**Background**

An oil-filled distribution transformer brings each high-voltage winding end out through its earthed tank cover. Transformer builders and repair crews need a porcelain transformer bushing with arcing horns for that place. It carries the current to the overhead line, keeps the oil in, and lets a surge jump through air instead of over the porcelain.

**Goals**

- 36 kV, 50 Hz, 250 A continuous; withstands 170 kV impulse and 70 kV for one minute; carries 6.25 kA for 2 s.
- Creepage of at least 16 mm per kV, for clean inland sites.
- At least 320 mm of air between live and earthed metal, the spark gap apart.
- Spark gap settable from 155 to 220 mm, working from above the cover. The horns carry 6.25 kA until the upstream breaker clears, within 0.1 s.
- Takes a bare line wire of 6 to 13 mm diameter without a lug, and bears 500 N sideways at the wire.
- Porcelain and seals can be changed from outside the tank.
- Trapped air can be let out when the tank is filled.
- At most 10 kg, 600 mm above the cover, and 220 mm out from the bushing's axis.

**Constraints**

- Tank cover: steel, 4 to 8 mm thick, hole of 74 to 78 mm. Four M10 studs on a 123 mm circle stand 50 mm above it; their nuts are tightened to 15 Nm.
- Each unit is delivered made up on a light plate with the same hole pattern, through which an inspector can see the flange seal.
- Rain, sun and frost above the cover; hot mineral oil below.
- 20,000 a year. This is a utility product bought largely on price, so cost matters a great deal, after safety.
- The maker is an electrical porcelain works with a metal shop. Fired sizes vary by up to 3% either way, and grinding is slow. Fitters work with ordinary spanners.

---

**What the ratings ask for**

At 36 kV, 16 mm per kV means 576 mm of creepage. The 500 N pull acts about 500 mm above the cover, so the flange sees 250 Nm. Fired porcelain varies by 3%, so no metal part may depend on a close fit to an unground face.

**Getting the current out without opening the tank**

A solid rod through the porcelain would need a joint under the cover, out of reach from outside. I use a draw lead instead: 95 mm² of stranded copper, brazed into a short brass stem and pulled up the 40 mm bore. At 250 A the lead carries 2.6 A/mm². The M12 thread, at 84 mm², carries 3.0 A/mm², and the terminal's neck about the same.

The stem's 38 mm collar stops under a shoulder near the top. A glass-filled nylon bush keeps brass off porcelain there. Its hexagon socket and two keys stop the stem turning when the closing nut is tightened to 13 Nm.

**Four sheds**

The porcelain is 478 mm long with a 78 mm trunk and a 19 mm wall. From collar to top is about 380 mm, and each shed adds about 60 mm of surface. Three sheds give about 560 mm, which is short of 576. Four give about 620 mm. They step from 158 mm diameter at the bottom to 152 mm at the top, each with a drip lip. Five grooves round the tail lengthen the path in oil.

**Holding a collar that cannot be made accurately**

The studs leave 113 mm between their inner edges. A 108 mm collar can fire out at 111.2 mm and still fit. The fixing ring cannot pass the sheds, so it comes up from below over the collar and needs a 112 mm bore. It then has no overlap with which to press on that collar. A cemented metal flange would solve this, but adds cementing and curing to every unit.

Four loose clamping pieces go in under the ring instead. Each nose rests on the collar's 15° shoulder, its leg leans on the stud and its heel sits in the ring's rim. At 15 Nm a stud pulls 15 Nm / (0.2 × 10 mm) = 7.5 kN. The four give 30 kN on about 4,500 mm² of gasket, or 6.6 MPa. The 250 Nm line moment takes off less than 3 MPa at the edge, so the joint stays closed while the rubber is new.

**One nut for the top seal**

A nitrile ring with a 13.5 mm cord sits between 45° cones in the porcelain and the cap, around the stem. Each cone ends 5.5 mm from the cord's centre, against a free radius of 6.75 mm: a squeeze of about a fifth. The cap lands on the stem's shank shoulder, so the nut cannot crush the rubber further.

A vent screw would add another seal. Here the fitter slackens the closing nut and eases the ring off its seat. Air passes the stem's collar, two grooves in the bush and two slots in the neck.

**The line wire**

A lug needs crimping, so an eyebolt draws the bare wire into a bed in the terminal. The space runs from 14.5 mm down to 5.2 mm. A spring washer follows the wire as it warms and cools.

**Setting the spark gap**

Both horns are 8 mm stainless rod. The upper one is bent; it screws into the cap's boss and only turns to point at the lower one. The lower one is straight and screws up and down in a weld nut under a bracket, with a locknut on top. All setting is therefore done from above. The bracket sits under two stud nuts and needs no fixing of its own on the tank. As assembled the gap is 165 mm, and both tips stand over 90 mm clear of the shed rims.

**Processes at 20,000 a year**

- **Porcelain:** extruded, turned and slotted green, glazed and fired. Only the top, neck bore and gasket seats are ground. Edges are rounded.
- **Stem:** cold headed in C260 brass with a rolled thread. The header forms no ribs, so a hexagon takes the torque.
- **Cap, terminal, eyebolt:** hot forged in CW617N brass with 3° draft, then machined. The last two are tinned.
- **Ring and bracket:** pressed from 2 mm stainless 304, with holes pierced after drawing.
- **Clamping pieces:** die cast in A380 aluminium, with draft and cored holes.
- **Bush and seals:** the nylon bush is injection moulded, the ring gasket compression moulded, and the flange gasket die cut from 4 mm nitrile.
- **Horns:** cut, threaded and, for the upper one, bent.
- **Delivery plate:** laser cut from 4 mm clear acrylic, so that the flange gasket can be seen. It takes only a light nip, not 15 Nm.

Bought parts are the M10 × 55 bolts that act as studs on the delivery plate, all nuts and washers, and the M8 weld nut.

**Order of assembly**

1. Braze the lead into the stem, fit the bush and draw the stem up the bore.
2. Add ring gasket, cap, closing nut, washer and second nut.
3. Pass the fixing ring up over the collar and set the four clamping pieces under it.
4. Add flange gasket, plate and bolts, then the bracket, washers and nuts. Centre the porcelain by hand before tightening.
5. Fit and lock both horns; set the gap.
6. Screw on the terminal and fit the eyebolt.

**Check against the brief**

- **170 kV impulse, 70 kV for one minute:** to be tested, with the horns off, since they are there to flash first.
- **250 A:** to be tested for temperature rise.
- **6.25 kA for 2 s:** to be tested, and a weak spot. The bare M12 thread at 74 A/mm² would warm by (74 A/mm²)² × 0.062 µΩm / 3.2 J/cm³K × 2 s, about 210 K. The nuts around it share current and heat, by an amount I cannot state yet. The terminal's neck, at 82 mm², is as thin. By this sum both would pass the 180 °C that IEC 60137 allows, so both must be made thicker unless the test shows that the metal next to them keeps them cool enough.
- **Creepage:** met, about 620 mm or 17 mm per kV, and still 600 mm if fired 3% small. That suits clean sites only.
- **Air clearance:** met with the horns left out, as the brief allows: 357 mm from cap rim to stud tips, or about 345 mm if the porcelain fires 3% short, against 320 mm.
- **Gap of 155 to 220 mm:** met where the cover ends short of the horn, and open elsewhere. Porcelain 3% long or short shifts the range by about 11 mm, so one of 150 to 220 mm at nominal height would lose an end. The lower horn is therefore 172 mm long with 107 mm of thread, and reaches from 144 to 231 mm at nominal height: 144 + 11 = 155 mm on long porcelain, 231 − 11 = 220 mm on short. At 220 mm the lower horn's foot hangs 50 mm below the cover's face, and up to 61 mm on short porcelain. At 155 mm it stands 65 mm higher and just clears the cover. Where the cover runs on under it, the spare thread must be cut off. A cut horn travels only about 26 mm between cover and weld nut, so one cut for 220 mm no longer reaches 155 mm. Bushings for such covers need two more uncut lower horns in the box, which aren't in the model yet. Each of the three is cut for its own 22 mm, and together they cover the 65 mm.
- **Horns at 6.25 kA for 0.1 s:** to be tested. The M8 thread, at 37 mm², warms by (171 A/mm²)² × 0.72 µΩm / 4.0 J/cm³K × 0.1 s, about 525 K. The horns do not put out the arc; only the breaker does.
- **Line wire of 6 to 13 mm:** met, with a space of 14.5 down to 5.2 mm.
- **500 N sideways:** missed by the sum when backed off, and to be tested. With the terminal backed off half a turn to face the line, 500 N × 63 mm is 32 Nm on the stem. That gives about 335 MPa at the thread root. The closing nut's pull, 13 Nm / (0.2 × 12 mm) = 5.4 kN, adds about 70 MPa, which makes 405 MPa against a yield I estimate at 400 MPa. The stem needs a stronger alloy or a thicker thread. Screwed down tight, the cap, nuts and terminal form one column and help the thread.
- **Change from outside:** met. With the oil lowered, the terminal, two M12 nuts and four M10 nuts release the porcelain.
- **Letting air out:** met, at the price of disturbing the top seal.
- **Mass:** met, about 8.2 kg of the 10 kg allowed, of which the porcelain is 2.55 litres × 2.4 kg = 6.1 kg.
- **Height above cover:** met, 519 mm, or about 530 mm if the porcelain fires 3% long; the limit is 600 mm.
- **Reach from axis:** met, 195 mm of 220 mm.
- **Tank fit:** met. The 68 mm tail fires out at 70 mm at most and enters a 74 mm hole. The highest nut ends 48 mm above the cover, on 50 mm studs.
- **Visible flange seal:** met by the clear plate.
- **Rain, sun, frost and hot oil:** not shown. How much pressure the nitrile seals keep as they age must be tested.
- **Ordinary spanners:** met, 13, 16, 18 and 19 mm across flats.
- **Cost:** not costed; parts and labour must be priced before release.

design.py (build123d, millimetres) builds the pieces and their assembly, and ends with product, the parts list, where each made piece names the folder of its shop programs. Its other words: bodies: what moves as one, the first standing still; joins: how the copies of a body hold; joints: a tree, each at 0 in the pose drawn; after: joints that move first; holds_by: the pair that keeps a setting, or hand, or load; stops: copies that meet at the end of a range; followers: pushed along until they touch; order: each copy with the way it comes from, and how far; show: about six seconds of the product at work; stands: false if it is held, hung or bolted down; mounted: what a wall, door or bench holds; comes_out: pulls right out; pushed: stays until it is moved on; part_of: the larger machine; yearly: how many are made in a year; spec: the ratings, loads, sizes and flows of such a product; aside: pushed off its place meanwhile; tools: tool points with their payload; harnesses: wires and cables with their ends, holds and runs, cut to length.

FILE: design.py
"""Porcelain transformer bushing with arcing horns, DIN 42531 type, 36 kV 250 A."""
from math import cos, hypot, radians, sin, sqrt, tan

from build123d import *


# Threads
STEM_D, STEM_PITCH = 12, 1.75
BOLT_D, BOLT_PITCH = 10, 1.5
HORN_D, HORN_PITCH = 8, 1.25
TAP_DRILL = {8: 6.8, 12: 10.2}
DRILL_POINT = 0.3  # of the diameter, at 118 degrees

# Bought fasteners, by thread
NUT = {8: (13, 6.8), 10: (16, 8.4), 12: (18, 10.8)}  # ISO 4032: across flats, height
WASHER = {10: (10.5, 20, 2), 12: (13, 24, 2.5)}  # ISO 7089: bore, outside, thickness
SPRING_OD, SPRING_W, SPRING_T = 18.1, 3.5, 2.2  # DIN 127 B, M10: outside, width of the section, thickness
STUD_LENGTH, STUD_HEAD = 55, 6.4  # ISO 4017
WELD_NUT, PILOT_D, PILOT_H = (14, 6.5), 10.4, 0.9  # DIN 929, M8: across flats, height; its pilot

# Insulator; heights are from the end of the tail
HEIGHT, TRUNK_D, NECK_D = 478, 78, 42
SHEDS, SHED_Z, SHED_PITCH = 4, 167, 88
SHED_D, SHED_STEP = 158, 2  # the lowest shed; each one above is a step smaller
SHED_SLOPE, SHED_RIM, SHED_BLEND = 24, 6, 12
LIP_W, SHED_RECESS = 9, 2.5  # the drip lip under each shed
FLARE_D, FLARE_BLEND = 60, 50  # where the neck meets the top shed
COLLAR_D, COLLAR_Z, COLLAR_H = 108, 76, 20  # DIN 42531: collar 111 at most
SHOULDER_SLOPE, COLLAR_TAPER = 15, 1.5  # the side has the draft of the clamping pieces' legs
TAIL_D, TAIL_RIBS, RIB_PITCH, RIB_DEPTH = 68, 5, 13, 4.5  # DIN 42531: passes a tank hole of 74
BORE_D, NECK_BORE, NECK_LENGTH = 40, 22, 35  # the neck is ground: its bore, and its length from the shoulder
SLOT_SPAN, SLOT_W = 29, 6  # right through the neck, for the inner gasket's keys and to let the air up
SEAT_D, SEAT_SLOPE = 34, 45  # cones that wedge the ring gasket onto the stem

# Tank cover and its studs, DIN 42531: hole 74, four M10 on 123
PLATE_W, PLATE_T, PLATE_CORNER, TANK_HOLE = 200, 4, 12, 74
STUD_CIRCLE, STUD_HOLE = 123, 11
STUD_ANGLES = (45, 135, 225, 315)
GASKET_D, GASKET_T = 106, 4
GASKET_BORE = 69
GASKET_SQUEEZE = 0.8  # as on a steel cover with 15 Nm on the nuts; the clear plate bears only a light nip

# Fixing ring and clamping pieces, DIN 42538
# A piece is a lever on three seats: nose on the shoulder, back of the leg on its stud, heel in the ring's rim.
RING_D, RING_BORE, RING_T, RING_H, RING_TOP = 140, 112, 2, 8, 106
LOBE_R, LOBE_BLEND, RING_EDGE = 18, 20, 5
CLAMP_H, CLAMP_W, CLAMP_FOOT, CLAMP_HEAD = 22, 26, 18, 8.5
NOSE_REACH, NOSE_W, HEEL_W, CLAMP_PARTING = 14, 26, 12, 4
CROWN_W, CROWN_FALL = 5, 5  # it rocks on this ridge until its leg meets the stud
COLLAR_ROOM = 1.8  # the leg clears the largest collar, as fired and by DIN 42531
MOUTH_W, MOUTH_X, MOUTH_DRAFT = 8, 3, 3  # the leg is open toward the collar
SEAT_PLAY, CAST_DRAFT = 0.05, 1.5

# Bracket and horns
BRACKET_T, BRACKET_H, BRACKET_EDGE, BRACKET_PLAY = 2, 10, 6, 0.7
BRACKET_TIP, TIP_CORNER, ARM_ANGLE = 194.5, 10, 19.5
ARM_W, CROTCH_R, PAD_R, PAD_ANGLE = 13, 13, 11, 28
HORN_X, HORN_CHAMFER = 180, 1
HORN_HOLE = 10.5  # DIN 929: takes the weld nut's pilot
LOWER_LENGTH, LOWER_Z = 172, 78
LOWER_THREAD = 107  # runs on above the nut, so that the gap opens to its standard on short porcelain too
GAP_LEAST, GAP_MOST = 144, 231  # the standard gap is 155 at 24 kV and 220 at 36 kV; firing shifts it by 11 either way
UPPER_LEVEL, UPPER_DROP, UPPER_ANGLE, UPPER_BEND = 112, 95, 60, 16
UPPER_THREAD, UPPER_IN = 20, 10

# Cap; heights are from its rim
CAP_Z, CAP_D, CAP_H, CAP_NECK, CAP_DOME = 481, 51, 30, 29, 19
BOSS_W, BOSS_Z, BOSS_X = 14, 18, 25.5
BOSS_TAP, BOSS_DRILL = 12.5, 14.5
SKIRT_BORE, LIP_D, DRIP_DEPTH = 47, 40, 2  # a drip groove parts the skirt from the lip that holds the ring gasket
CAP_BORE, GUIDE_DEPTH, RECESS_D, RECESS_DEPTH = 12.5, 26, 37, 3
SEAL_BORE, SEAL_MEAN, SEAL_CORD = 15.4, 24.5, 13.5  # just fills its room, and then presses with about 4 kN
FORGE_DRAFT, FORGE_STOCK = 3, 1.2

# Stem; heights are from the face of its collar
STEM_LENGTH, STEM_CHAMFER, RUN_OUT = 116.5, 1, 3
SHANK_D, SHANK_PLAY = 16, 0.1  # the cap slides on it; the closing nut, at 13 Nm, draws the cap down onto its shoulder
FOOT_D, FOOT_T, SOCKET_D, SOCKET_L = 38, 7, 19, 20
LEAD_MM2, LEAD_BORE, LEAD_DEPTH = 95, 13.5, 18  # the barrel of a lug of 95 mm2: 2.6 A/mm2 at 250 A
LEAD_RUN = 440  # the lead hangs straight out of the tail, and goes on to the winding
DRIVE_H = 16  # a hexagon keeps it from turning, as the header forms no ribs

# Inner gasket: it cushions the stem's collar, guides its shank and keys it to the porcelain; it seals nothing
CUSHION_T, LINER_PLAY, LINER_DRAFT = 3, 0.1, 0.6
KEY_SPAN, KEY_T, VENT_W, VENT_DEPTH = 26, 4.5, 4, 1

# Line terminal; the eyebolt's axis is y, and its nut is at -y
TERMINAL_Z, TERMINAL_TURN = 540, 8
HEX_AF, HEX_H, WAIST_D = 19, 22, 16
HEAD_Z, HEAD_D, HEAD_FRONT, FACE_D = 38, 28, 10.5, 21
HEAD_BACK, GROOVE_Y, GROOVE_R = 11, 8.5, 7.5
POCKET_W, POCKET_H, POCKET_DEPTH, EYE_HOLE = 13, 23.5, 15, 10.5
TERMINAL_TAP, TERMINAL_DRILL = 22.3, 25
EYE_D, EYE_BORE, EYE_CROWN, EYE_LENGTH, EYE_THREAD = 22.5, 14.5, 3, 41, 25
EYE_TRAVEL = 9.3  # grips a line wire of 5.5 to 14, that is up to 120 mm2

# Places that follow from the sizes
STUD_R = STUD_CIRCLE / 2
STUD_X = STUD_R * cos(radians(STUD_ANGLES[0]))
PLATE_Z = COLLAR_Z - GASKET_T + GASKET_SQUEEZE - PLATE_T
CLAMP_TOP = RING_TOP - RING_T
HEEL_REACH = LOBE_R - RING_T - SEAT_PLAY
BRACKET_TOP = RING_TOP + BRACKET_T
WRAP_R = LOBE_R + BRACKET_PLAY + BRACKET_T  # the bracket's rim wraps two lobes of the ring
STEM_Z = HEIGHT - NECK_LENGTH - CUSHION_T
SHANK_H = CAP_Z + GUIDE_DEPTH - STEM_Z
STEM_THREAD = STEM_LENGTH - SHANK_H - RUN_OUT
SOCKET_Z = -FOOT_T - SOCKET_L
LEAD_Z = STEM_Z + SOCKET_Z + LEAD_DEPTH
BLANK_D = STEM_D - 0.65 * STEM_PITCH  # the thread is rolled from it
SEAL_GAP = CAP_Z + RECESS_DEPTH - HEIGHT
CAP_TOP = CAP_Z + CAP_H
JAM_Z = CAP_TOP + NUT[STEM_D][1] + WASHER[STEM_D][2]
STEM_IN = STEM_Z + STEM_LENGTH - TERMINAL_Z
EYE_Y = GROOVE_Y + EYE_BORE / 2
TIP_Z = CAP_Z + BOSS_Z - UPPER_DROP * sin(radians(UPPER_ANGLE)) - HORN_D / 2 * cos(radians(UPPER_ANGLE))
GAP = TIP_Z - LOWER_Z - LOWER_LENGTH
HEAD_PLANE = Plane((0, 0, HEAD_Z), x_dir=(1, 0, 0), z_dir=(0, 1, 0))
BASE = (Align.CENTER, Align.CENTER, Align.MIN)


def rise(run, angle):
    return run * tan(radians(angle))


def outline(corners):
    """A face from its corners: (x, y), or (x, y, radius) where the corner is rounded."""
    with BuildSketch() as shape:
        with BuildLine():
            Polyline([corner[:2] for corner in corners], close=True)
        make_face()
        for x, y, radius in (corner for corner in corners if len(corner) == 3):
            fillet(shape.vertices().sort_by_distance((x, y, 0))[0], radius)
    return shape.sketch


def turned(corners):
    """A solid of revolution about z, from the corners (r, z) of its half section."""
    with BuildPart() as body:
        with BuildSketch(Plane.YZ):
            add(outline(corners))
        revolve(axis=Axis.Z)
    return body.part


def make_ring(bore, outside, height):
    with BuildPart() as ring:
        Cylinder(outside / 2, height, align=BASE)
        Hole(bore / 2)
    return ring.part


def drilled(d, depth):
    """A blind hole from z = 0 upward, with the drill's point."""
    return turned([(0, 0), (d / 2, 0), (d / 2, depth), (0, depth + DRILL_POINT * d)])


def seat_depth(d):
    """How deep a gasket seat is at the diameter d."""
    return rise((SEAT_D - d) / 2, SEAT_SLOPE)


def shoulder_z(r):
    """The height of the collar's sloping shoulder at the radius r."""
    return COLLAR_Z + COLLAR_H + rise(collar_r(COLLAR_Z + COLLAR_H) - r, SHOULDER_SLOPE)


def collar_r(z):
    """The radius of the collar's side at the height z."""
    return COLLAR_D / 2 - rise(z - COLLAR_Z, COLLAR_TAPER)


def neck_r(z):
    """The radius of the neck's bore at the height z; it has the inner gasket's draft."""
    return NECK_BORE / 2 - rise(z - HEIGHT + NECK_LENGTH, LINER_DRAFT)


def insulator_section(stock=0):
    """Up the outside and down the bore; stock is left on the faces that are ground."""
    trunk, tail, top, shoulder = TRUNK_D / 2, TAIL_D / 2, HEIGHT + stock, HEIGHT - NECK_LENGTH
    corners = [(BORE_D / 2, 0, 2), (tail, 0, 4)]
    for i in range(1, TAIL_RIBS + 1):
        z = i * RIB_PITCH
        corners += [(tail, z - RIB_DEPTH, 4), (tail - RIB_DEPTH, z, 3), (tail, z + RIB_DEPTH, 4)]
    corners += [(tail, COLLAR_Z - stock, 2), (COLLAR_D / 2, COLLAR_Z - stock, 1.5),
                (collar_r(COLLAR_Z + COLLAR_H), COLLAR_Z + COLLAR_H, 2), (trunk, shoulder_z(trunk), 8)]
    for i in range(SHEDS):
        r, z = (SHED_D - i * SHED_STEP) / 2, SHED_Z + i * SHED_PITCH
        under, edge = z - SHED_RIM, z + SHED_RIM - 2
        corners += [(trunk, under + SHED_RECESS, 5), (r - LIP_W - 2 * SHED_RECESS, under + SHED_RECESS, SHED_RIM),
                    (r - LIP_W, under, SHED_RIM), (r, under, SHED_RIM), (r, edge, SHED_RIM)]
        root, blend = (trunk, SHED_BLEND) if i < SHEDS - 1 else (FLARE_D / 2, FLARE_BLEND)
        corners.append((root, edge + rise(r - root, SHED_SLOPE), blend))
    low, high = (neck_r(z) - stock / 2 for z in (shoulder, HEIGHT - seat_depth(NECK_BORE)))
    return corners + [(NECK_D / 2, top, 2), (SEAT_D / 2, top), (high, top - seat_depth(2 * high)), (low, shoulder, 1), (BORE_D / 2, shoulder, 1)]


def make_insulator(stock=0):
    with BuildPart() as insulator:
        add(turned(insulator_section(stock)))
        with BuildSketch(Plane.XY.offset(HEIGHT - NECK_LENGTH)):
            RectangleRounded(SLOT_SPAN, SLOT_W, 1)
        extrude(amount=NECK_LENGTH, mode=Mode.SUBTRACT)
    return insulator.part


def stem_section():
    """From the floor of the lead's socket round the collar and up the shank, to where the thread begins."""
    foot, socket, bore, shank = FOOT_D / 2, SOCKET_D / 2, LEAD_BORE / 2, (SHANK_D - SHANK_PLAY) / 2
    return [(0, SOCKET_Z + LEAD_DEPTH + 1), (bore, SOCKET_Z + LEAD_DEPTH, 0.5), (bore, SOCKET_Z, 0.5), (socket, SOCKET_Z, 1),
            (socket, -FOOT_T, 1.5), (foot, -FOOT_T, 1.5), (foot, 0, 0.5), (shank, 0),
            (shank, SHANK_H, 0.3), (BLANK_D / 2, SHANK_H, 0.6), (BLANK_D / 2, SHANK_H + RUN_OUT)]


def make_stem():
    r = STEM_D / 2
    with BuildPart() as stem:
        add(turned(stem_section() + [(r, SHANK_H + RUN_OUT), (r, STEM_LENGTH - STEM_CHAMFER), (r - STEM_CHAMFER, STEM_LENGTH), (0, STEM_LENGTH)]))
        with BuildSketch():
            RegularPolygon(SHANK_D / 2, 6, major_radius=False)
        extrude(amount=DRIVE_H)
    return stem.part


def make_inner_gasket():
    """A flanged bush with a hexagon socket, two keys for the neck's slots, and two grooves that let the air into these."""
    foot, top = FOOT_D / 2, HEIGHT - seat_depth(NECK_BORE) - STEM_Z
    low, high = (neck_r(STEM_Z + z) - LINER_PLAY / 2 for z in (CUSHION_T, top))
    with BuildPart() as bush:
        add(turned([(0, 0), (foot - 0.1, 0), (foot, CUSHION_T), (low, CUSHION_T, 0.8), (high, top, 0.5), (0, top)]))
        with BuildSketch(Plane.XY.offset(CUSHION_T)):
            RectangleRounded(KEY_SPAN, KEY_T, 1.5)
        extrude(amount=top - CUSHION_T - 2, taper=LINER_DRAFT)
        fillet(bush.edges(Select.NEW), 0.5)
        add(make_vents(), mode=Mode.SUBTRACT)
        add(make_liner_bore(top), mode=Mode.SUBTRACT)
    return bush.part


def make_vents():
    """Two shallow grooves across the top of the flange, from its edge to the keys."""
    with BuildPart() as vents:
        with BuildSketch(Plane.XY.offset(CUSHION_T)), PolarLocations(FOOT_D / 2, 2):
            SlotOverall(FOOT_D - KEY_SPAN - 1.2, VENT_W)
        extrude(amount=-VENT_DEPTH, taper=15)
        fillet(vents.edges().group_by(Axis.Z)[0], 0.8)
    return vents.part


def make_liner_bore(length):
    socket = DRIVE_H + 1
    with BuildPart() as bore:
        with BuildSketch(Plane.XY.offset(length)):
            Circle(SHANK_D / 2)
        extrude(amount=socket - length, taper=-LINER_DRAFT)
        with BuildSketch(Plane.XY.offset(socket)):
            RegularPolygon((SHANK_D + LINER_PLAY) / 2, 6, major_radius=False)
        extrude(amount=-socket, taper=-LINER_DRAFT)
    return bore.part


def make_ring_gasket():
    """As moulded; the two seats squeeze it onto the stem. With the closing nut slack it is eased off its seat to bleed the bore."""
    with BuildPart() as gasket:
        Torus(SEAL_MEAN / 2, SEAL_CORD / 2)
        Hole(SEAL_BORE / 2)
    return gasket.part


def make_drip_groove():
    return turned([(LIP_D / 2, 0), (SKIRT_BORE / 2, 0), (SKIRT_BORE / 2 - 0.6, DRIP_DEPTH, 1), (LIP_D / 2 + 0.6, DRIP_DEPTH, 1)])


def make_cap_forging():
    """The bell with its boss, and stock on the top and on the boss."""
    neck, height, draft = CAP_NECK / 2, CAP_H + FORGE_STOCK, radians(FORGE_DRAFT)
    with BuildPart() as bell:
        add(turned([(0, 0), (CAP_D / 2, 0), (CAP_D / 2 - 2, CAP_DOME - 8.5, 15), (neck, CAP_DOME, 2.5),
                    (neck - rise(height - CAP_DOME, FORGE_DRAFT), height, 4.5), (0, height)]))
        with BuildSketch(Plane.YZ) as boss:
            Trapezoid(BOSS_W + 2, BOSS_Z + BOSS_W / 2, 90 - FORGE_DRAFT, align=(Align.CENTER, Align.MIN))
            fillet(boss.vertices().group_by(Axis.Y)[-1], BOSS_W / 2 - 0.5)
        extrude(amount=CAP_D)
        fillet(bell.edges(Select.NEW), 2)
        add(make_drip_groove(), mode=Mode.SUBTRACT)
        split(bisect_by=Plane((BOSS_X + FORGE_STOCK, 0, BOSS_Z), z_dir=(-cos(draft), 0, -sin(draft))))
    return bell.part


def make_cap():
    with BuildPart() as cap:
        add(make_cap_forging())
        split(bisect_by=Plane.XY.offset(CAP_H), keep=Keep.BOTTOM)
        split(bisect_by=Plane.YZ.offset(BOSS_X), keep=Keep.BOTTOM)
        add(turned([(0, 0), (RECESS_D / 2 + 0.5, 0), (RECESS_D / 2, 0.5), (RECESS_D / 2, RECESS_DEPTH, 0.4), (SEAT_D / 2, RECESS_DEPTH),
                    (SHANK_D / 2, RECESS_DEPTH + seat_depth(SHANK_D)), (SHANK_D / 2, GUIDE_DEPTH, 0.4), (0, GUIDE_DEPTH)]), mode=Mode.SUBTRACT)
        Hole(CAP_BORE / 2)
        with Locations(Location((BOSS_X, 0, BOSS_Z), (0, -90, 0))):
            add(drilled(TAP_DRILL[HORN_D], BOSS_DRILL), mode=Mode.SUBTRACT)
            Cylinder(HORN_D / 2, BOSS_TAP, align=BASE, mode=Mode.SUBTRACT)
    return cap.part


def make_pocket():
    """The room for the eye in the back of the terminal's head."""
    with BuildPart() as pocket:
        with BuildSketch(HEAD_PLANE.offset(HEAD_BACK)):
            RectangleRounded(POCKET_W, POCKET_H, 4)
        extrude(amount=-POCKET_DEPTH, taper=FORGE_DRAFT)
        fillet(pocket.edges().group_by(Axis.Y)[0], 2)
    return pocket.part


def make_terminal_forging():
    """Hexagon, waist and head, parted at y = 0, with stock under the hexagon."""
    corner, head, waist = HEX_AF / sqrt(3), HEAD_D / 2, WAIST_D / 2
    with BuildPart() as body:
        with BuildSketch(Plane.XY.offset(-HEX_H)) as hexagon:
            RegularPolygon(corner, 6)
            fillet(hexagon.vertices(), 1.5)
        extrude(amount=2 * HEX_H)
        add(turned([(0, -2 * FORGE_STOCK), (corner, -FORGE_STOCK), (corner, HEX_H - 4, 4), (waist, HEX_H), (0, HEX_H)]), mode=Mode.INTERSECT)
        add(turned([(0, HEX_H), (waist, HEX_H), (waist - 0.6, HEX_H + 1.5, 2), (waist + 1, HEX_H + 7), (0, HEAD_Z)]))
        with Locations(HEAD_PLANE):
            add(turned([(0, -HEAD_FRONT), (FACE_D / 2, -HEAD_FRONT, 1.5), (head - 0.2, -3, 10), (head, 0), (head - 0.6, HEAD_BACK, 1), (0, HEAD_BACK)]))
        add(make_pocket(), mode=Mode.SUBTRACT)
        with Locations((0, GROOVE_Y + GROOVE_R, HEAD_Z)):  # bed for the line wire
            Cylinder(GROOVE_R, 2 * HEAD_D, rotation=(0, 90, 0), mode=Mode.SUBTRACT)
    return body.part


def make_terminal():
    with BuildPart() as terminal:
        add(make_terminal_forging())
        split(bisect_by=Plane.XY)
        with Locations(Plane.XZ), Locations((0, HEAD_Z)):
            Hole(EYE_HOLE / 2)
        Cylinder(TAP_DRILL[STEM_D] / 2, TERMINAL_DRILL, align=BASE, mode=Mode.SUBTRACT)
        Cylinder(STEM_D / 2, TERMINAL_TAP, align=BASE, mode=Mode.SUBTRACT)
    return terminal.part


def make_eye():
    """The ring of the eyebolt, about x, with draft from its middle; it is thicker at the crown, where the wire bears."""
    with BuildPart() as eye:
        with BuildSketch(Plane.YZ), Locations((0, -EYE_CROWN / 2)):
            SlotOverall(EYE_D + EYE_CROWN, EYE_D, rotation=90)
        extrude(amount=BOLT_D / 2, both=True, taper=FORGE_DRAFT)
        with BuildSketch(Plane.YZ):
            Circle(EYE_BORE / 2)
        extrude(amount=BOLT_D / 2, both=True, taper=-FORGE_DRAFT, mode=Mode.SUBTRACT)
        fillet([edge for side in eye.faces().filter_by(Axis.X) for edge in side.edges()], 1.5)
    return eye.part


def make_eyebolt():
    r = BOLT_D / 2
    with BuildPart() as eyebolt:
        add(make_eye())
        add(turned([(0, EYE_BORE / 2 + 1), (r - 1, EYE_BORE / 2 + 1), (r, EYE_D / 2), (r, EYE_LENGTH - 1), (r - 1, EYE_LENGTH), (0, EYE_LENGTH)]))
    return eyebolt.part


def make_upper_horn():
    bend = radians(UPPER_ANGLE)
    with BuildPart() as horn:
        with BuildLine():
            FilletPolyline((0, 0, 0), (UPPER_LEVEL, 0, 0),
                           (UPPER_LEVEL + UPPER_DROP * cos(bend), 0, -UPPER_DROP * sin(bend)), radius=UPPER_BEND)
        with BuildSketch(Plane.YZ):
            Circle(HORN_D / 2)
        sweep()
        chamfer([edge for end in horn.faces().filter_by(GeomType.PLANE) for edge in end.edges()], HORN_CHAMFER)
    return horn.part


def make_lower_horn():
    with BuildPart() as horn:
        Cylinder(HORN_D / 2, LOWER_LENGTH, align=BASE)
        chamfer(horn.edges().filter_by(GeomType.CIRCLE), HORN_CHAMFER)
    return horn.part


def pan(plan, top, depth, edge):
    """The room that a pressing fills or covers: its plan hanging from top, with a rounded upper edge."""
    with BuildPart() as body:
        with BuildSketch(Plane.XY.offset(top)):
            add(plan)
        extrude(amount=-depth)
        fillet(body.edges().group_by(Axis.Z)[-1], edge)
    return body.part


def ring_plan(inset=0):
    with BuildSketch() as plan:
        Circle(RING_D / 2 - inset)
        with PolarLocations(STUD_R, len(STUD_ANGLES), STUD_ANGLES[0]):
            Circle(LOBE_R - inset)
        valleys = [v for v in plan.vertices() if abs(hypot(v.X, v.Y) - RING_D / 2 + inset) < 0.01 and abs(v.Y) > 1]
        fillet(valleys, LOBE_BLEND + inset)
    return plan.sketch


def make_fixing_ring():
    with BuildPart() as ring:
        add(pan(ring_plan(), 0, RING_H, RING_EDGE))
        add(pan(ring_plan(RING_T), -RING_T, RING_H, RING_EDGE - RING_T), mode=Mode.SUBTRACT)
        with BuildSketch():
            Circle(RING_BORE / 2)
            with PolarLocations(STUD_R - STUD_HOLE / 2, len(STUD_ANGLES), STUD_ANGLES[0]):
                SlotCenterToCenter(STUD_HOLE, STUD_HOLE)  # the stud holes open into the bore
        extrude(amount=-RING_H, mode=Mode.SUBTRACT)
    return ring.part


def arm_y(x, inset=0):
    """Half the width of the bracket at x, inset from the outside of its rim."""
    return STUD_X + (WRAP_R - inset) / cos(radians(ARM_ANGLE)) - rise(x - STUD_X, ARM_ANGLE)


def arm_x(y, inset=0):
    return STUD_X + (arm_y(STUD_X, inset) - y) / tan(radians(ARM_ANGLE))


def mirrored(half):
    return half + [(x, -y, *radius) for x, y, *radius in reversed(half) if y]


def bracket_plan(inset=0):
    back, tip = STUD_X - WRAP_R + inset, BRACKET_TIP - inset
    return outline(mirrored([(tip, arm_y(tip, inset), TIP_CORNER - inset), (back, arm_y(back, inset), WRAP_R - inset)]))


def bracket_window():
    """All that is trimmed away between the arms and behind the two pads."""
    knee, near, far = STUD_X + PAD_R + 3, STUD_X - PAD_R, STUD_X + 2 * WRAP_R
    end = STUD_X - PAD_R / cos(radians(PAD_ANGLE))
    return mirrored([(arm_x(0, ARM_W), 0, CROTCH_R), (knee, arm_y(knee, ARM_W), 4), (knee - 5, near, 8),
                     (end - rise(PAD_R, PAD_ANGLE), near, 5), (end + rise(far - STUD_X, PAD_ANGLE), far), (0, far)])


def make_bracket():
    with BuildPart() as bracket:
        add(pan(bracket_plan(), 0, BRACKET_H, BRACKET_EDGE))
        add(pan(bracket_plan(BRACKET_T), -BRACKET_T, BRACKET_H, BRACKET_EDGE - BRACKET_T), mode=Mode.SUBTRACT)
        with BuildSketch():
            add(outline(bracket_window()))
        extrude(amount=-BRACKET_H, mode=Mode.SUBTRACT)
        with Locations((STUD_X, STUD_X), (STUD_X, -STUD_X)):
            Hole(STUD_HOLE / 2)
        with Locations((HORN_X, 0)):
            Hole(HORN_HOLE / 2)
    return bracket.part


def make_clamp_hole():
    with BuildPart() as hole:
        with BuildSketch(Plane.XY.offset(-CLAMP_H)):
            Circle(STUD_HOLE / 2)
        extrude(amount=CLAMP_H, taper=-CAST_DRAFT)
    return hole.part


def make_clamp_mouth():
    """Opens the stud's hole toward the collar, from the foot up to the nose."""
    with BuildPart() as mouth:
        with BuildSketch(Plane.XY.offset(-CLAMP_H)), Locations((-MOUTH_X, 0)):
            Rectangle(NOSE_REACH, MOUTH_W, align=(Align.MAX, Align.CENTER))
        extrude(amount=COLLAR_Z + COLLAR_H - CLAMP_TOP + CLAMP_H, taper=MOUTH_DRAFT)
    return mouth.part


def make_clamping_piece():
    """About its stud, the top at z = 0; the nose at -x lies on the collar, the heel at +x in the ring's rim."""
    heel, waist, edge = HEEL_REACH, CLAMP_W / 2, collar_r(COLLAR_Z + COLLAR_H) + COLLAR_ROOM
    with BuildPart() as piece:
        with BuildSketch(Plane.XY.offset(-CLAMP_PARTING)) as bar:
            Polygon(*mirrored([(heel + 1, HEEL_W / 2), (-NOSE_REACH, NOSE_W / 2)]), align=None)
        extrude(bar.sketch, CLAMP_PARTING, taper=CAST_DRAFT)
        extrude(bar.sketch, CLAMP_PARTING - CLAMP_HEAD, taper=CAST_DRAFT)
        add(turned([(0, 0), (heel - 0.1, 0, 3.5), (heel, -CLAMP_PARTING), (heel - 0.1, RING_T - RING_H - 0.5, 1),
                    (waist - 1, -CLAMP_HEAD), (0, -CLAMP_HEAD)]), mode=Mode.INTERSECT)
        add(turned([(0, 0), (waist - 0.1, 0, 2), (waist, -CLAMP_PARTING), (waist - 0.2, -CLAMP_HEAD - 0.5, 5),
                    (CLAMP_FOOT / 2, -CLAMP_H, 0.8), (0, -CLAMP_H)]))
        for side in (1, -1):  # the top falls away on both sides of the ridge
            split(bisect_by=Plane((side * CROWN_W / 2, 0, 0), z_dir=(rise(side, CROWN_FALL), 0, 1)), keep=Keep.BOTTOM)
        with Locations((-STUD_R, 0, -CLAMP_TOP)):  # room for the collar
            add(turned([(0, COLLAR_Z), (COLLAR_D / 2 + COLLAR_ROOM, COLLAR_Z), (edge, shoulder_z(edge), 2), (0, shoulder_z(0))]), mode=Mode.SUBTRACT)
        add(make_clamp_hole(), mode=Mode.SUBTRACT)
        add(make_clamp_mouth(), mode=Mode.SUBTRACT)
    return piece.part


def make_flange_gasket():
    return make_ring(GASKET_BORE, GASKET_D, GASKET_T)


def make_cover_plate():
    with BuildPart() as plate:
        with BuildSketch():
            RectangleRounded(PLATE_W, PLATE_W, PLATE_CORNER)
            Circle(TANK_HOLE / 2, mode=Mode.SUBTRACT)
            with PolarLocations(STUD_R, len(STUD_ANGLES), STUD_ANGLES[0]):
                Circle(STUD_HOLE / 2, mode=Mode.SUBTRACT)
        extrude(amount=PLATE_T)
    return plate.part


def make_hexagon(flats, height):
    corner, bevel = flats / sqrt(3), flats * 0.06
    with BuildPart() as hexagon:
        with BuildSketch():
            RegularPolygon(corner, 6)
        extrude(amount=height)
        add(turned([(0, 0), (flats / 2, 0), (corner + 0.1, bevel), (corner + 0.1, height - bevel), (flats / 2, height), (0, height)]), mode=Mode.INTERSECT)
    return hexagon.part


def make_nut(d):
    with BuildPart() as nut:
        add(make_hexagon(*NUT[d]))
        Hole(d / 2)
    return nut.part


def make_weld_nut():
    """The face that is welded lies at z = 0, the pilot above it."""
    flats, height = WELD_NUT
    with BuildPart() as nut:
        with Locations((0, 0, -height)):
            add(make_hexagon(flats, height))
        Cylinder(PILOT_D / 2, PILOT_H, align=BASE)
        Hole(HORN_D / 2)
    return nut.part


def make_stud():
    r = BOLT_D / 2
    with BuildPart() as bolt:
        add(make_hexagon(NUT[BOLT_D][0], STUD_HEAD))
        add(turned([(0, 0), (r, 0), (r, 0.6 - STUD_LENGTH), (r - 0.6, -STUD_LENGTH), (0, -STUD_LENGTH)]))
    return bolt.part


def make_spring_washer():
    with BuildPart() as washer:
        add(make_ring(SPRING_OD - 2 * SPRING_W, SPRING_OD, SPRING_T))
        with Locations(Location((SPRING_OD / 2, 0, SPRING_T / 2), (30, 0, 0))):
            Box(SPRING_OD / 2, 0.5, 4 * SPRING_T, mode=Mode.SUBTRACT)
    return washer.part


def at_stud(angle, z):
    return Location((STUD_R * cos(radians(angle)), STUD_R * sin(radians(angle)), z))


def on_eyebolt(y):
    """A place on the eyebolt's axis, with z toward its nut."""
    return Location((0, 0, TERMINAL_Z + HEAD_Z), TERMINAL_TURN) * Location((0, y, 0), (90, 0, 0))


# The washers lie on the bracket at the two studs on the horns' side, and on the ring at the others
SEATS = [(angle, BRACKET_TOP if cos(radians(angle)) > 0 else RING_TOP) for angle in STUD_ANGLES]
WASHER_T = WASHER[BOLT_D][2]

if __name__ == "__main__":
    stud, clamping_piece, spring_washer = make_stud(), make_clamping_piece(), make_spring_washer()
    washer, nut, stem_nut, horn_nut = make_ring(*WASHER[BOLT_D]), make_nut(BOLT_D), make_nut(STEM_D), make_nut(HORN_D)
    assembly = Compound(children=[
        Location((0, 0, 0)) * make_insulator(),  # Insulator-1
        Location((0, 0, STEM_Z)) * make_stem(),  # Stem-1
        Location((0, 0, STEM_Z)) * make_inner_gasket(),  # Inner gasket-1
        Location((0, 0, HEIGHT + SEAL_GAP / 2)) * make_ring_gasket(),  # Ring gasket-1
        Location((0, 0, CAP_Z)) * make_cap(),  # Cap-1
        Location((0, 0, CAP_TOP), TERMINAL_TURN) * stem_nut,  # Stem nut-1
        Location((0, 0, CAP_TOP + NUT[STEM_D][1])) * make_ring(*WASHER[STEM_D]),  # Stem washer-1
        Location((0, 0, JAM_Z), 2 * TERMINAL_TURN) * stem_nut,  # Stem nut-2
        Location((0, 0, TERMINAL_Z), TERMINAL_TURN) * make_terminal(),  # Terminal-1
        on_eyebolt(EYE_Y) * make_eyebolt(),  # Eyebolt-1
        Location((0, 0, PLATE_Z)) * make_cover_plate(),  # Cover plate-1
        Location((0, 0, PLATE_Z + PLATE_T)) * make_flange_gasket(),  # Flange gasket-1
        Location((0, 0, RING_TOP)) * make_fixing_ring(),  # Fixing ring-1
        Location((0, 0, BRACKET_TOP)) * make_bracket(),  # Bracket-1
        *[at_stud(a, CLAMP_TOP) * Rot(Z=a) * clamping_piece for a in STUD_ANGLES],  # Clamping piece
        *[at_stud(a, PLATE_Z) * Rot(X=180) * stud for a in STUD_ANGLES],  # Stud
        *[at_stud(a, z) * washer for a, z in SEATS],  # Washer
        *[at_stud(a, z + WASHER_T) * spring_washer for a, z in SEATS],  # Spring washer
        *[at_stud(a, z + WASHER_T + SPRING_T) * nut for a, z in SEATS],  # Nut
        on_eyebolt(-HEAD_FRONT) * washer,  # Washer-5
        on_eyebolt(-HEAD_FRONT - WASHER_T) * spring_washer,  # Spring washer-5
        on_eyebolt(-HEAD_FRONT - WASHER_T - SPRING_T) * Rot(Z=40) * nut,  # Nut-5
        Location((BOSS_X - UPPER_IN, 0, CAP_Z + BOSS_Z)) * make_upper_horn(),  # Upper horn-1
        Location((BOSS_X, 0, CAP_Z + BOSS_Z), (0, 90, 0)) * horn_nut,  # Horn nut-1
        Location((HORN_X, 0, LOWER_Z)) * make_lower_horn(),  # Lower horn-1
        Location((HORN_X, 0, BRACKET_TOP)) * horn_nut,  # Horn nut-2
        Location((HORN_X, 0, RING_TOP)) * make_weld_nut(),  # Weld nut-1
    ])


def thread(male, d, pitch, start, end):
    return {"male": male, "d": d, "pitch": pitch, "from": start, "to": end}


def put(copy, way, travel):
    return {"put": [copy], "from": way, "travel": travel}


def outward(angle, length):
    return [length * cos(radians(angle)), length * sin(radians(angle)), 0]


UP, DOWN, RIGHT, LEFT = [0, 0, 1], [0, 0, -1], [1, 0, 0], [-1, 0, 0]
FRONT, BACK = outward(TERMINAL_TURN - 90, 1), outward(TERMINAL_TURN + 90, 1)
EYE_AT, HORN_AT, BOSS_AT = [0, 0, TERMINAL_Z + HEAD_Z], [HORN_X, 0, RING_TOP], [BOSS_X, 0, CAP_Z + BOSS_Z]
EYE_TURN = 360 * EYE_TRAVEL / BOLT_PITCH
CLOSE_TURN, OPEN_TURN = (360 * abs(GAP - gap) / HORN_PITCH for gap in (GAP_LEAST, GAP_MOST))
JAM_TURN = 360 * (TERMINAL_Z - JAM_Z - NUT[STEM_D][1]) / STEM_PITCH
STUDS = list(enumerate(STUD_ANGLES, 1))
STAINLESS = {"material": "stainless steel 304", "finish": "stainless steel"}
BRASS = {"material": "brass CW617N", "finish": "brass"}
TINNED = {"material": "brass CW617N", "finish": "tin"}
NITRILE = {"material": "rubber NBR", "finish": "black rubber"}

product = {
    "name": "Porcelain transformer bushing with arcing horns",
    "yearly": 20000,
    "part_of": "oil-filled distribution transformer",
    "stands": False,
    "mounted": ["Cover plate-1"],
    "pieces": {
        "Insulator": {"folder": "insulator", "material": "porcelain", "finish": "#2e1210 glaze"},
        "Stem": {"folder": "stem", "material": "brass C260", "finish": "brass",
                 "threads": [thread(True, STEM_D, STEM_PITCH, [0, 0, STEM_LENGTH], [0, 0, STEM_LENGTH - STEM_THREAD])]},
        "Inner gasket": {"folder": "inner_gasket", "material": "PA6-GF30", "finish": "black plastic"},
        "Ring gasket": {"folder": "ring_gasket", **NITRILE},
        "Cap": {"folder": "cap", **BRASS, "threads": [thread(False, HORN_D, HORN_PITCH, [BOSS_X, 0, BOSS_Z], [BOSS_X - BOSS_TAP, 0, BOSS_Z])]},
        "Terminal": {"folder": "terminal", **TINNED, "threads": [thread(False, STEM_D, STEM_PITCH, [0, 0, 0], [0, 0, TERMINAL_TAP])]},
        "Eyebolt": {"folder": "eyebolt", **TINNED, "threads": [thread(True, BOLT_D, BOLT_PITCH, [0, 0, EYE_LENGTH], [0, 0, EYE_LENGTH - EYE_THREAD])]},
        "Upper horn": {"folder": "upper_horn", **STAINLESS, "threads": [thread(True, HORN_D, HORN_PITCH, [0, 0, 0], [UPPER_THREAD, 0, 0])]},
        "Lower horn": {"folder": "lower_horn", **STAINLESS, "threads": [thread(True, HORN_D, HORN_PITCH, [0, 0, 0], [0, 0, LOWER_THREAD])]},
        "Bracket": {"folder": "bracket", **STAINLESS},
        "Fixing ring": {"folder": "fixing_ring", **STAINLESS},
        "Clamping piece": {"folder": "clamping_piece", "material": "aluminium A380", "finish": "aluminium"},
        "Flange gasket": {"folder": "flange_gasket", **NITRILE},
        "Cover plate": {"folder": "cover_plate", "material": "acrylic", "finish": "clear"},
        "Stud": {"bought": f"ISO4017 M10x{STUD_LENGTH}", **STAINLESS},
        "Nut": {"bought": "ISO4032 M10", **STAINLESS},
        "Washer": {"bought": "ISO7089 M10", **STAINLESS},
        "Spring washer": {"bought": "spring lock washer M10, DIN 127 B, 10.2 x 18.1 x 2.2", **STAINLESS, "grams": 2.6},
        "Horn nut": {"bought": "ISO4032 M8", **STAINLESS},
        "Weld nut": {"bought": "hexagon weld nut M8, DIN 929, A2", **STAINLESS, "grams": 6,
                     "threads": [thread(False, HORN_D, HORN_PITCH, [0, 0, PILOT_H], [0, 0, -WELD_NUT[1]])]},
        "Stem nut": {"bought": "ISO4032 M12", **BRASS},
        "Stem washer": {"bought": "ISO7089 M12", **BRASS},
    },
    "joins": [["Weld nut-1", "Bracket-1", "weld"]],  # projection welded
    "bodies": {"frame": ["Insulator-1"], "lower horn": ["Lower horn-1"], "horn lock": ["Horn nut-2"],
               "upper horn": ["Upper horn-1"], "swing lock": ["Horn nut-1"], "jam nut": ["Stem nut-2"],
               "terminal": ["Terminal-1", "Washer-5", "Spring washer-5"], "eyebolt": ["Eyebolt-1"], "eye nut": ["Nut-5"]},
    "joints": [
        # The horn screws up and down in the weld nut, and the nut on top locks it. At the full gap it reaches down past the
        # cover's edge, as in the standard; where the cover runs on under it, the spare thread is cut off
        {"name": "gap", "type": "screw", "on": "frame", "moves": "lower horn", "at": HORN_AT, "axis": UP, "pitch": HORN_PITCH,
         "range": [-OPEN_TURN, CLOSE_TURN], "after": {"horn lock": OPEN_TURN}, "holds_by": ["Horn nut-2", "Bracket-1"]},
        {"name": "horn lock", "type": "screw", "on": "lower horn", "moves": "horn lock", "at": HORN_AT, "axis": UP,
         "pitch": HORN_PITCH, "range": [-CLOSE_TURN, OPEN_TURN], "after": {"gap": CLOSE_TURN}},
        # The upper horn is turned in its boss until it points at the lower one, and is locked there
        {"name": "swing", "type": "screw", "on": "frame", "moves": "upper horn", "at": BOSS_AT, "axis": LEFT, "pitch": HORN_PITCH,
         "range": [0, 180], "after": {"swing lock": 180}, "holds_by": ["Horn nut-1", "Cap-1"]},
        {"name": "swing lock", "type": "screw", "on": "upper horn", "moves": "swing lock", "at": BOSS_AT, "axis": RIGHT,
         "pitch": HORN_PITCH, "range": [0, 360 * (UPPER_THREAD - UPPER_IN - NUT[HORN_D][1]) / HORN_PITCH]},
        # At 0 the terminal is loose. In service it is screwed down tight, so that cap, nuts and terminal form one column;
        # to face the line it is backed off by half a turn at most and locked by the second nut
        {"name": "aim", "type": "screw", "on": "frame", "moves": "terminal", "at": EYE_AT, "axis": UP, "pitch": STEM_PITCH,
         "range": [-JAM_TURN, 360 * STEM_IN / STEM_PITCH], "comes_out": True},
        {"name": "jam nut", "type": "screw", "on": "frame", "moves": "jam nut", "at": [0, 0, JAM_Z], "axis": UP,
         "pitch": STEM_PITCH, "range": [0, JAM_TURN]},
        {"name": "eye", "type": "slide", "on": "terminal", "moves": "eyebolt", "at": EYE_AT, "axis": FRONT, "range": [0, EYE_TRAVEL]},
        {"name": "eye nut", "type": "screw", "on": "eyebolt", "moves": "eye nut", "at": EYE_AT, "axis": BACK,
         "pitch": BOLT_PITCH, "range": [0, EYE_TURN]},
    ],
    "followers": [{"joint": "eye", "between": ["Nut-5", "Spring washer-5"], "pushed": True}],
    "stops": [{"joint": "horn lock", "at": -CLOSE_TURN, "between": ["Horn nut-2", "Bracket-1"]},
              {"joint": "gap", "at": -OPEN_TURN, "between": ["Horn nut-2", "Bracket-1"]},
              {"joint": "swing lock", "at": 0, "between": ["Horn nut-1", "Cap-1"]},
              {"joint": "swing", "at": 180, "between": ["Horn nut-1", "Cap-1"]},
              {"joint": "eye", "at": 0, "between": ["Nut-5", "Spring washer-5"]},
              {"joint": "eye", "at": EYE_TRAVEL, "between": ["Eyebolt-1", "Terminal-1"]},
              {"joint": "aim", "at": -JAM_TURN, "between": ["Terminal-1", "Stem nut-2"]},
              {"joint": "jam nut", "at": 0, "between": ["Stem nut-2", "Stem washer-1"]},
              {"joint": "jam nut", "at": JAM_TURN, "between": ["Stem nut-2", "Terminal-1"]}],
    "show": [{"move": {"aim": -JAM_TURN}, "seconds": 1}, {"move": {"eye nut": 3.5 * 360}, "seconds": 1},
             {"move": {"horn lock": OPEN_TURN}, "seconds": 1.5}, {"move": {"gap": -OPEN_TURN}, "seconds": 2.5}],
    # The winding's stranded lead is drawn up the bore. Its bared end is brazed into the stem while the collar sits in a wet chill;
    # its crepe paper sleeve is slid up when the joint is cold
    "harnesses": [{"name": "Draw lead", "after": "Stem-1",
                   "ends": {"stem": {"on": "Stem-1", "by": "solder", "at": [0, 0, LEAD_Z], "out": DOWN},
                            "winding": {"by": "open", "at": [0, 0, LEAD_Z - 1 - LEAD_RUN], "out": UP}},
                   "runs": [{"via": ["stem", LEAD_RUN, "winding"], "cover": "brown sleeve"}],
                   "wires": [["HV", "stem.1", "winding.1", f"{LEAD_MM2} mm2 flex brown", 250]]}],
    "spec": {
        "volts": 36000, "amps": 250, "hz": 50, "ka": 6.25, "bil_kv": 170, "watts_lost": 13, "cooling": "ONAN", "grams": 8200,
        "mates": [["Insulator-1", "bushing 24/250"], ["Cover plate-1", "tank hole 24/250"],  # one flange serves 12 to 36 kV
                  ["Cover plate-1", f"PCD {STUD_CIRCLE}"], ["Stem-1", "M12"]],
        "swap": {"pull": UP, "grip": "Insulator-1", "release": "terminal, two M12 nuts and four M10 nuts", "live": False, "tools": True},
        "loads": [{"on": "Terminal-1", "newtons": 500, "way": RIGHT, "at": EYE_AT}],
    },
    # On the clear plate; on a tank, gasket and insulator are lowered over the cover's studs
    "order": [
        {"put": ["Insulator-1"]},
        {"group": "conductor", "steps": [
            {"put": ["Stem-1"]},
            put("Inner gasket-1", UP, 130)]},
        put("@conductor", DOWN, 570),
        *[put(copy, UP, 100) for copy in ("Ring gasket-1", "Cap-1", "Stem nut-1", "Stem washer-1", "Stem nut-2")],
        put("Fixing ring-1", DOWN, 120),
        *[{**put(f"Clamping piece-{i}", outward(a, 1), 50), "aside": {"Fixing ring-1": [0, 0, 15]}} for i, a in STUDS],
        put("Flange gasket-1", DOWN, 90),
        put("Cover plate-1", DOWN, 90),
        *[put(f"Stud-{i}", DOWN, 70) for i, a in STUDS],
        {"group": "bracket", "steps": [{"put": ["Bracket-1"]}, put("Weld nut-1", DOWN, 20)]},
        {"put": ["@bracket"], "path": [[0, 0, 30], [80, 0, 0]]},
        *[{"put": [f"{name}-{i}"], "path": [[0, 0, 20], outward(a, 50)]} for name in ("Washer", "Spring washer", "Nut") for i, a in STUDS],
        {"group": "upper horn", "steps": [{"put": ["Upper horn-1"]}, put("Horn nut-1", LEFT, 30)]},
        put("@upper horn", RIGHT, 30),
        {"group": "lower horn", "steps": [{"put": ["Lower horn-1"]}, put("Horn nut-2", DOWN, 50)]},
        put("@lower horn", UP, 50),
        put("Terminal-1", UP, 30),
        put("Eyebolt-1", BACK, 50),
        *[put(copy, FRONT, 30) for copy in ("Washer-5", "Spring washer-5", "Nut-5")],
    ],
}
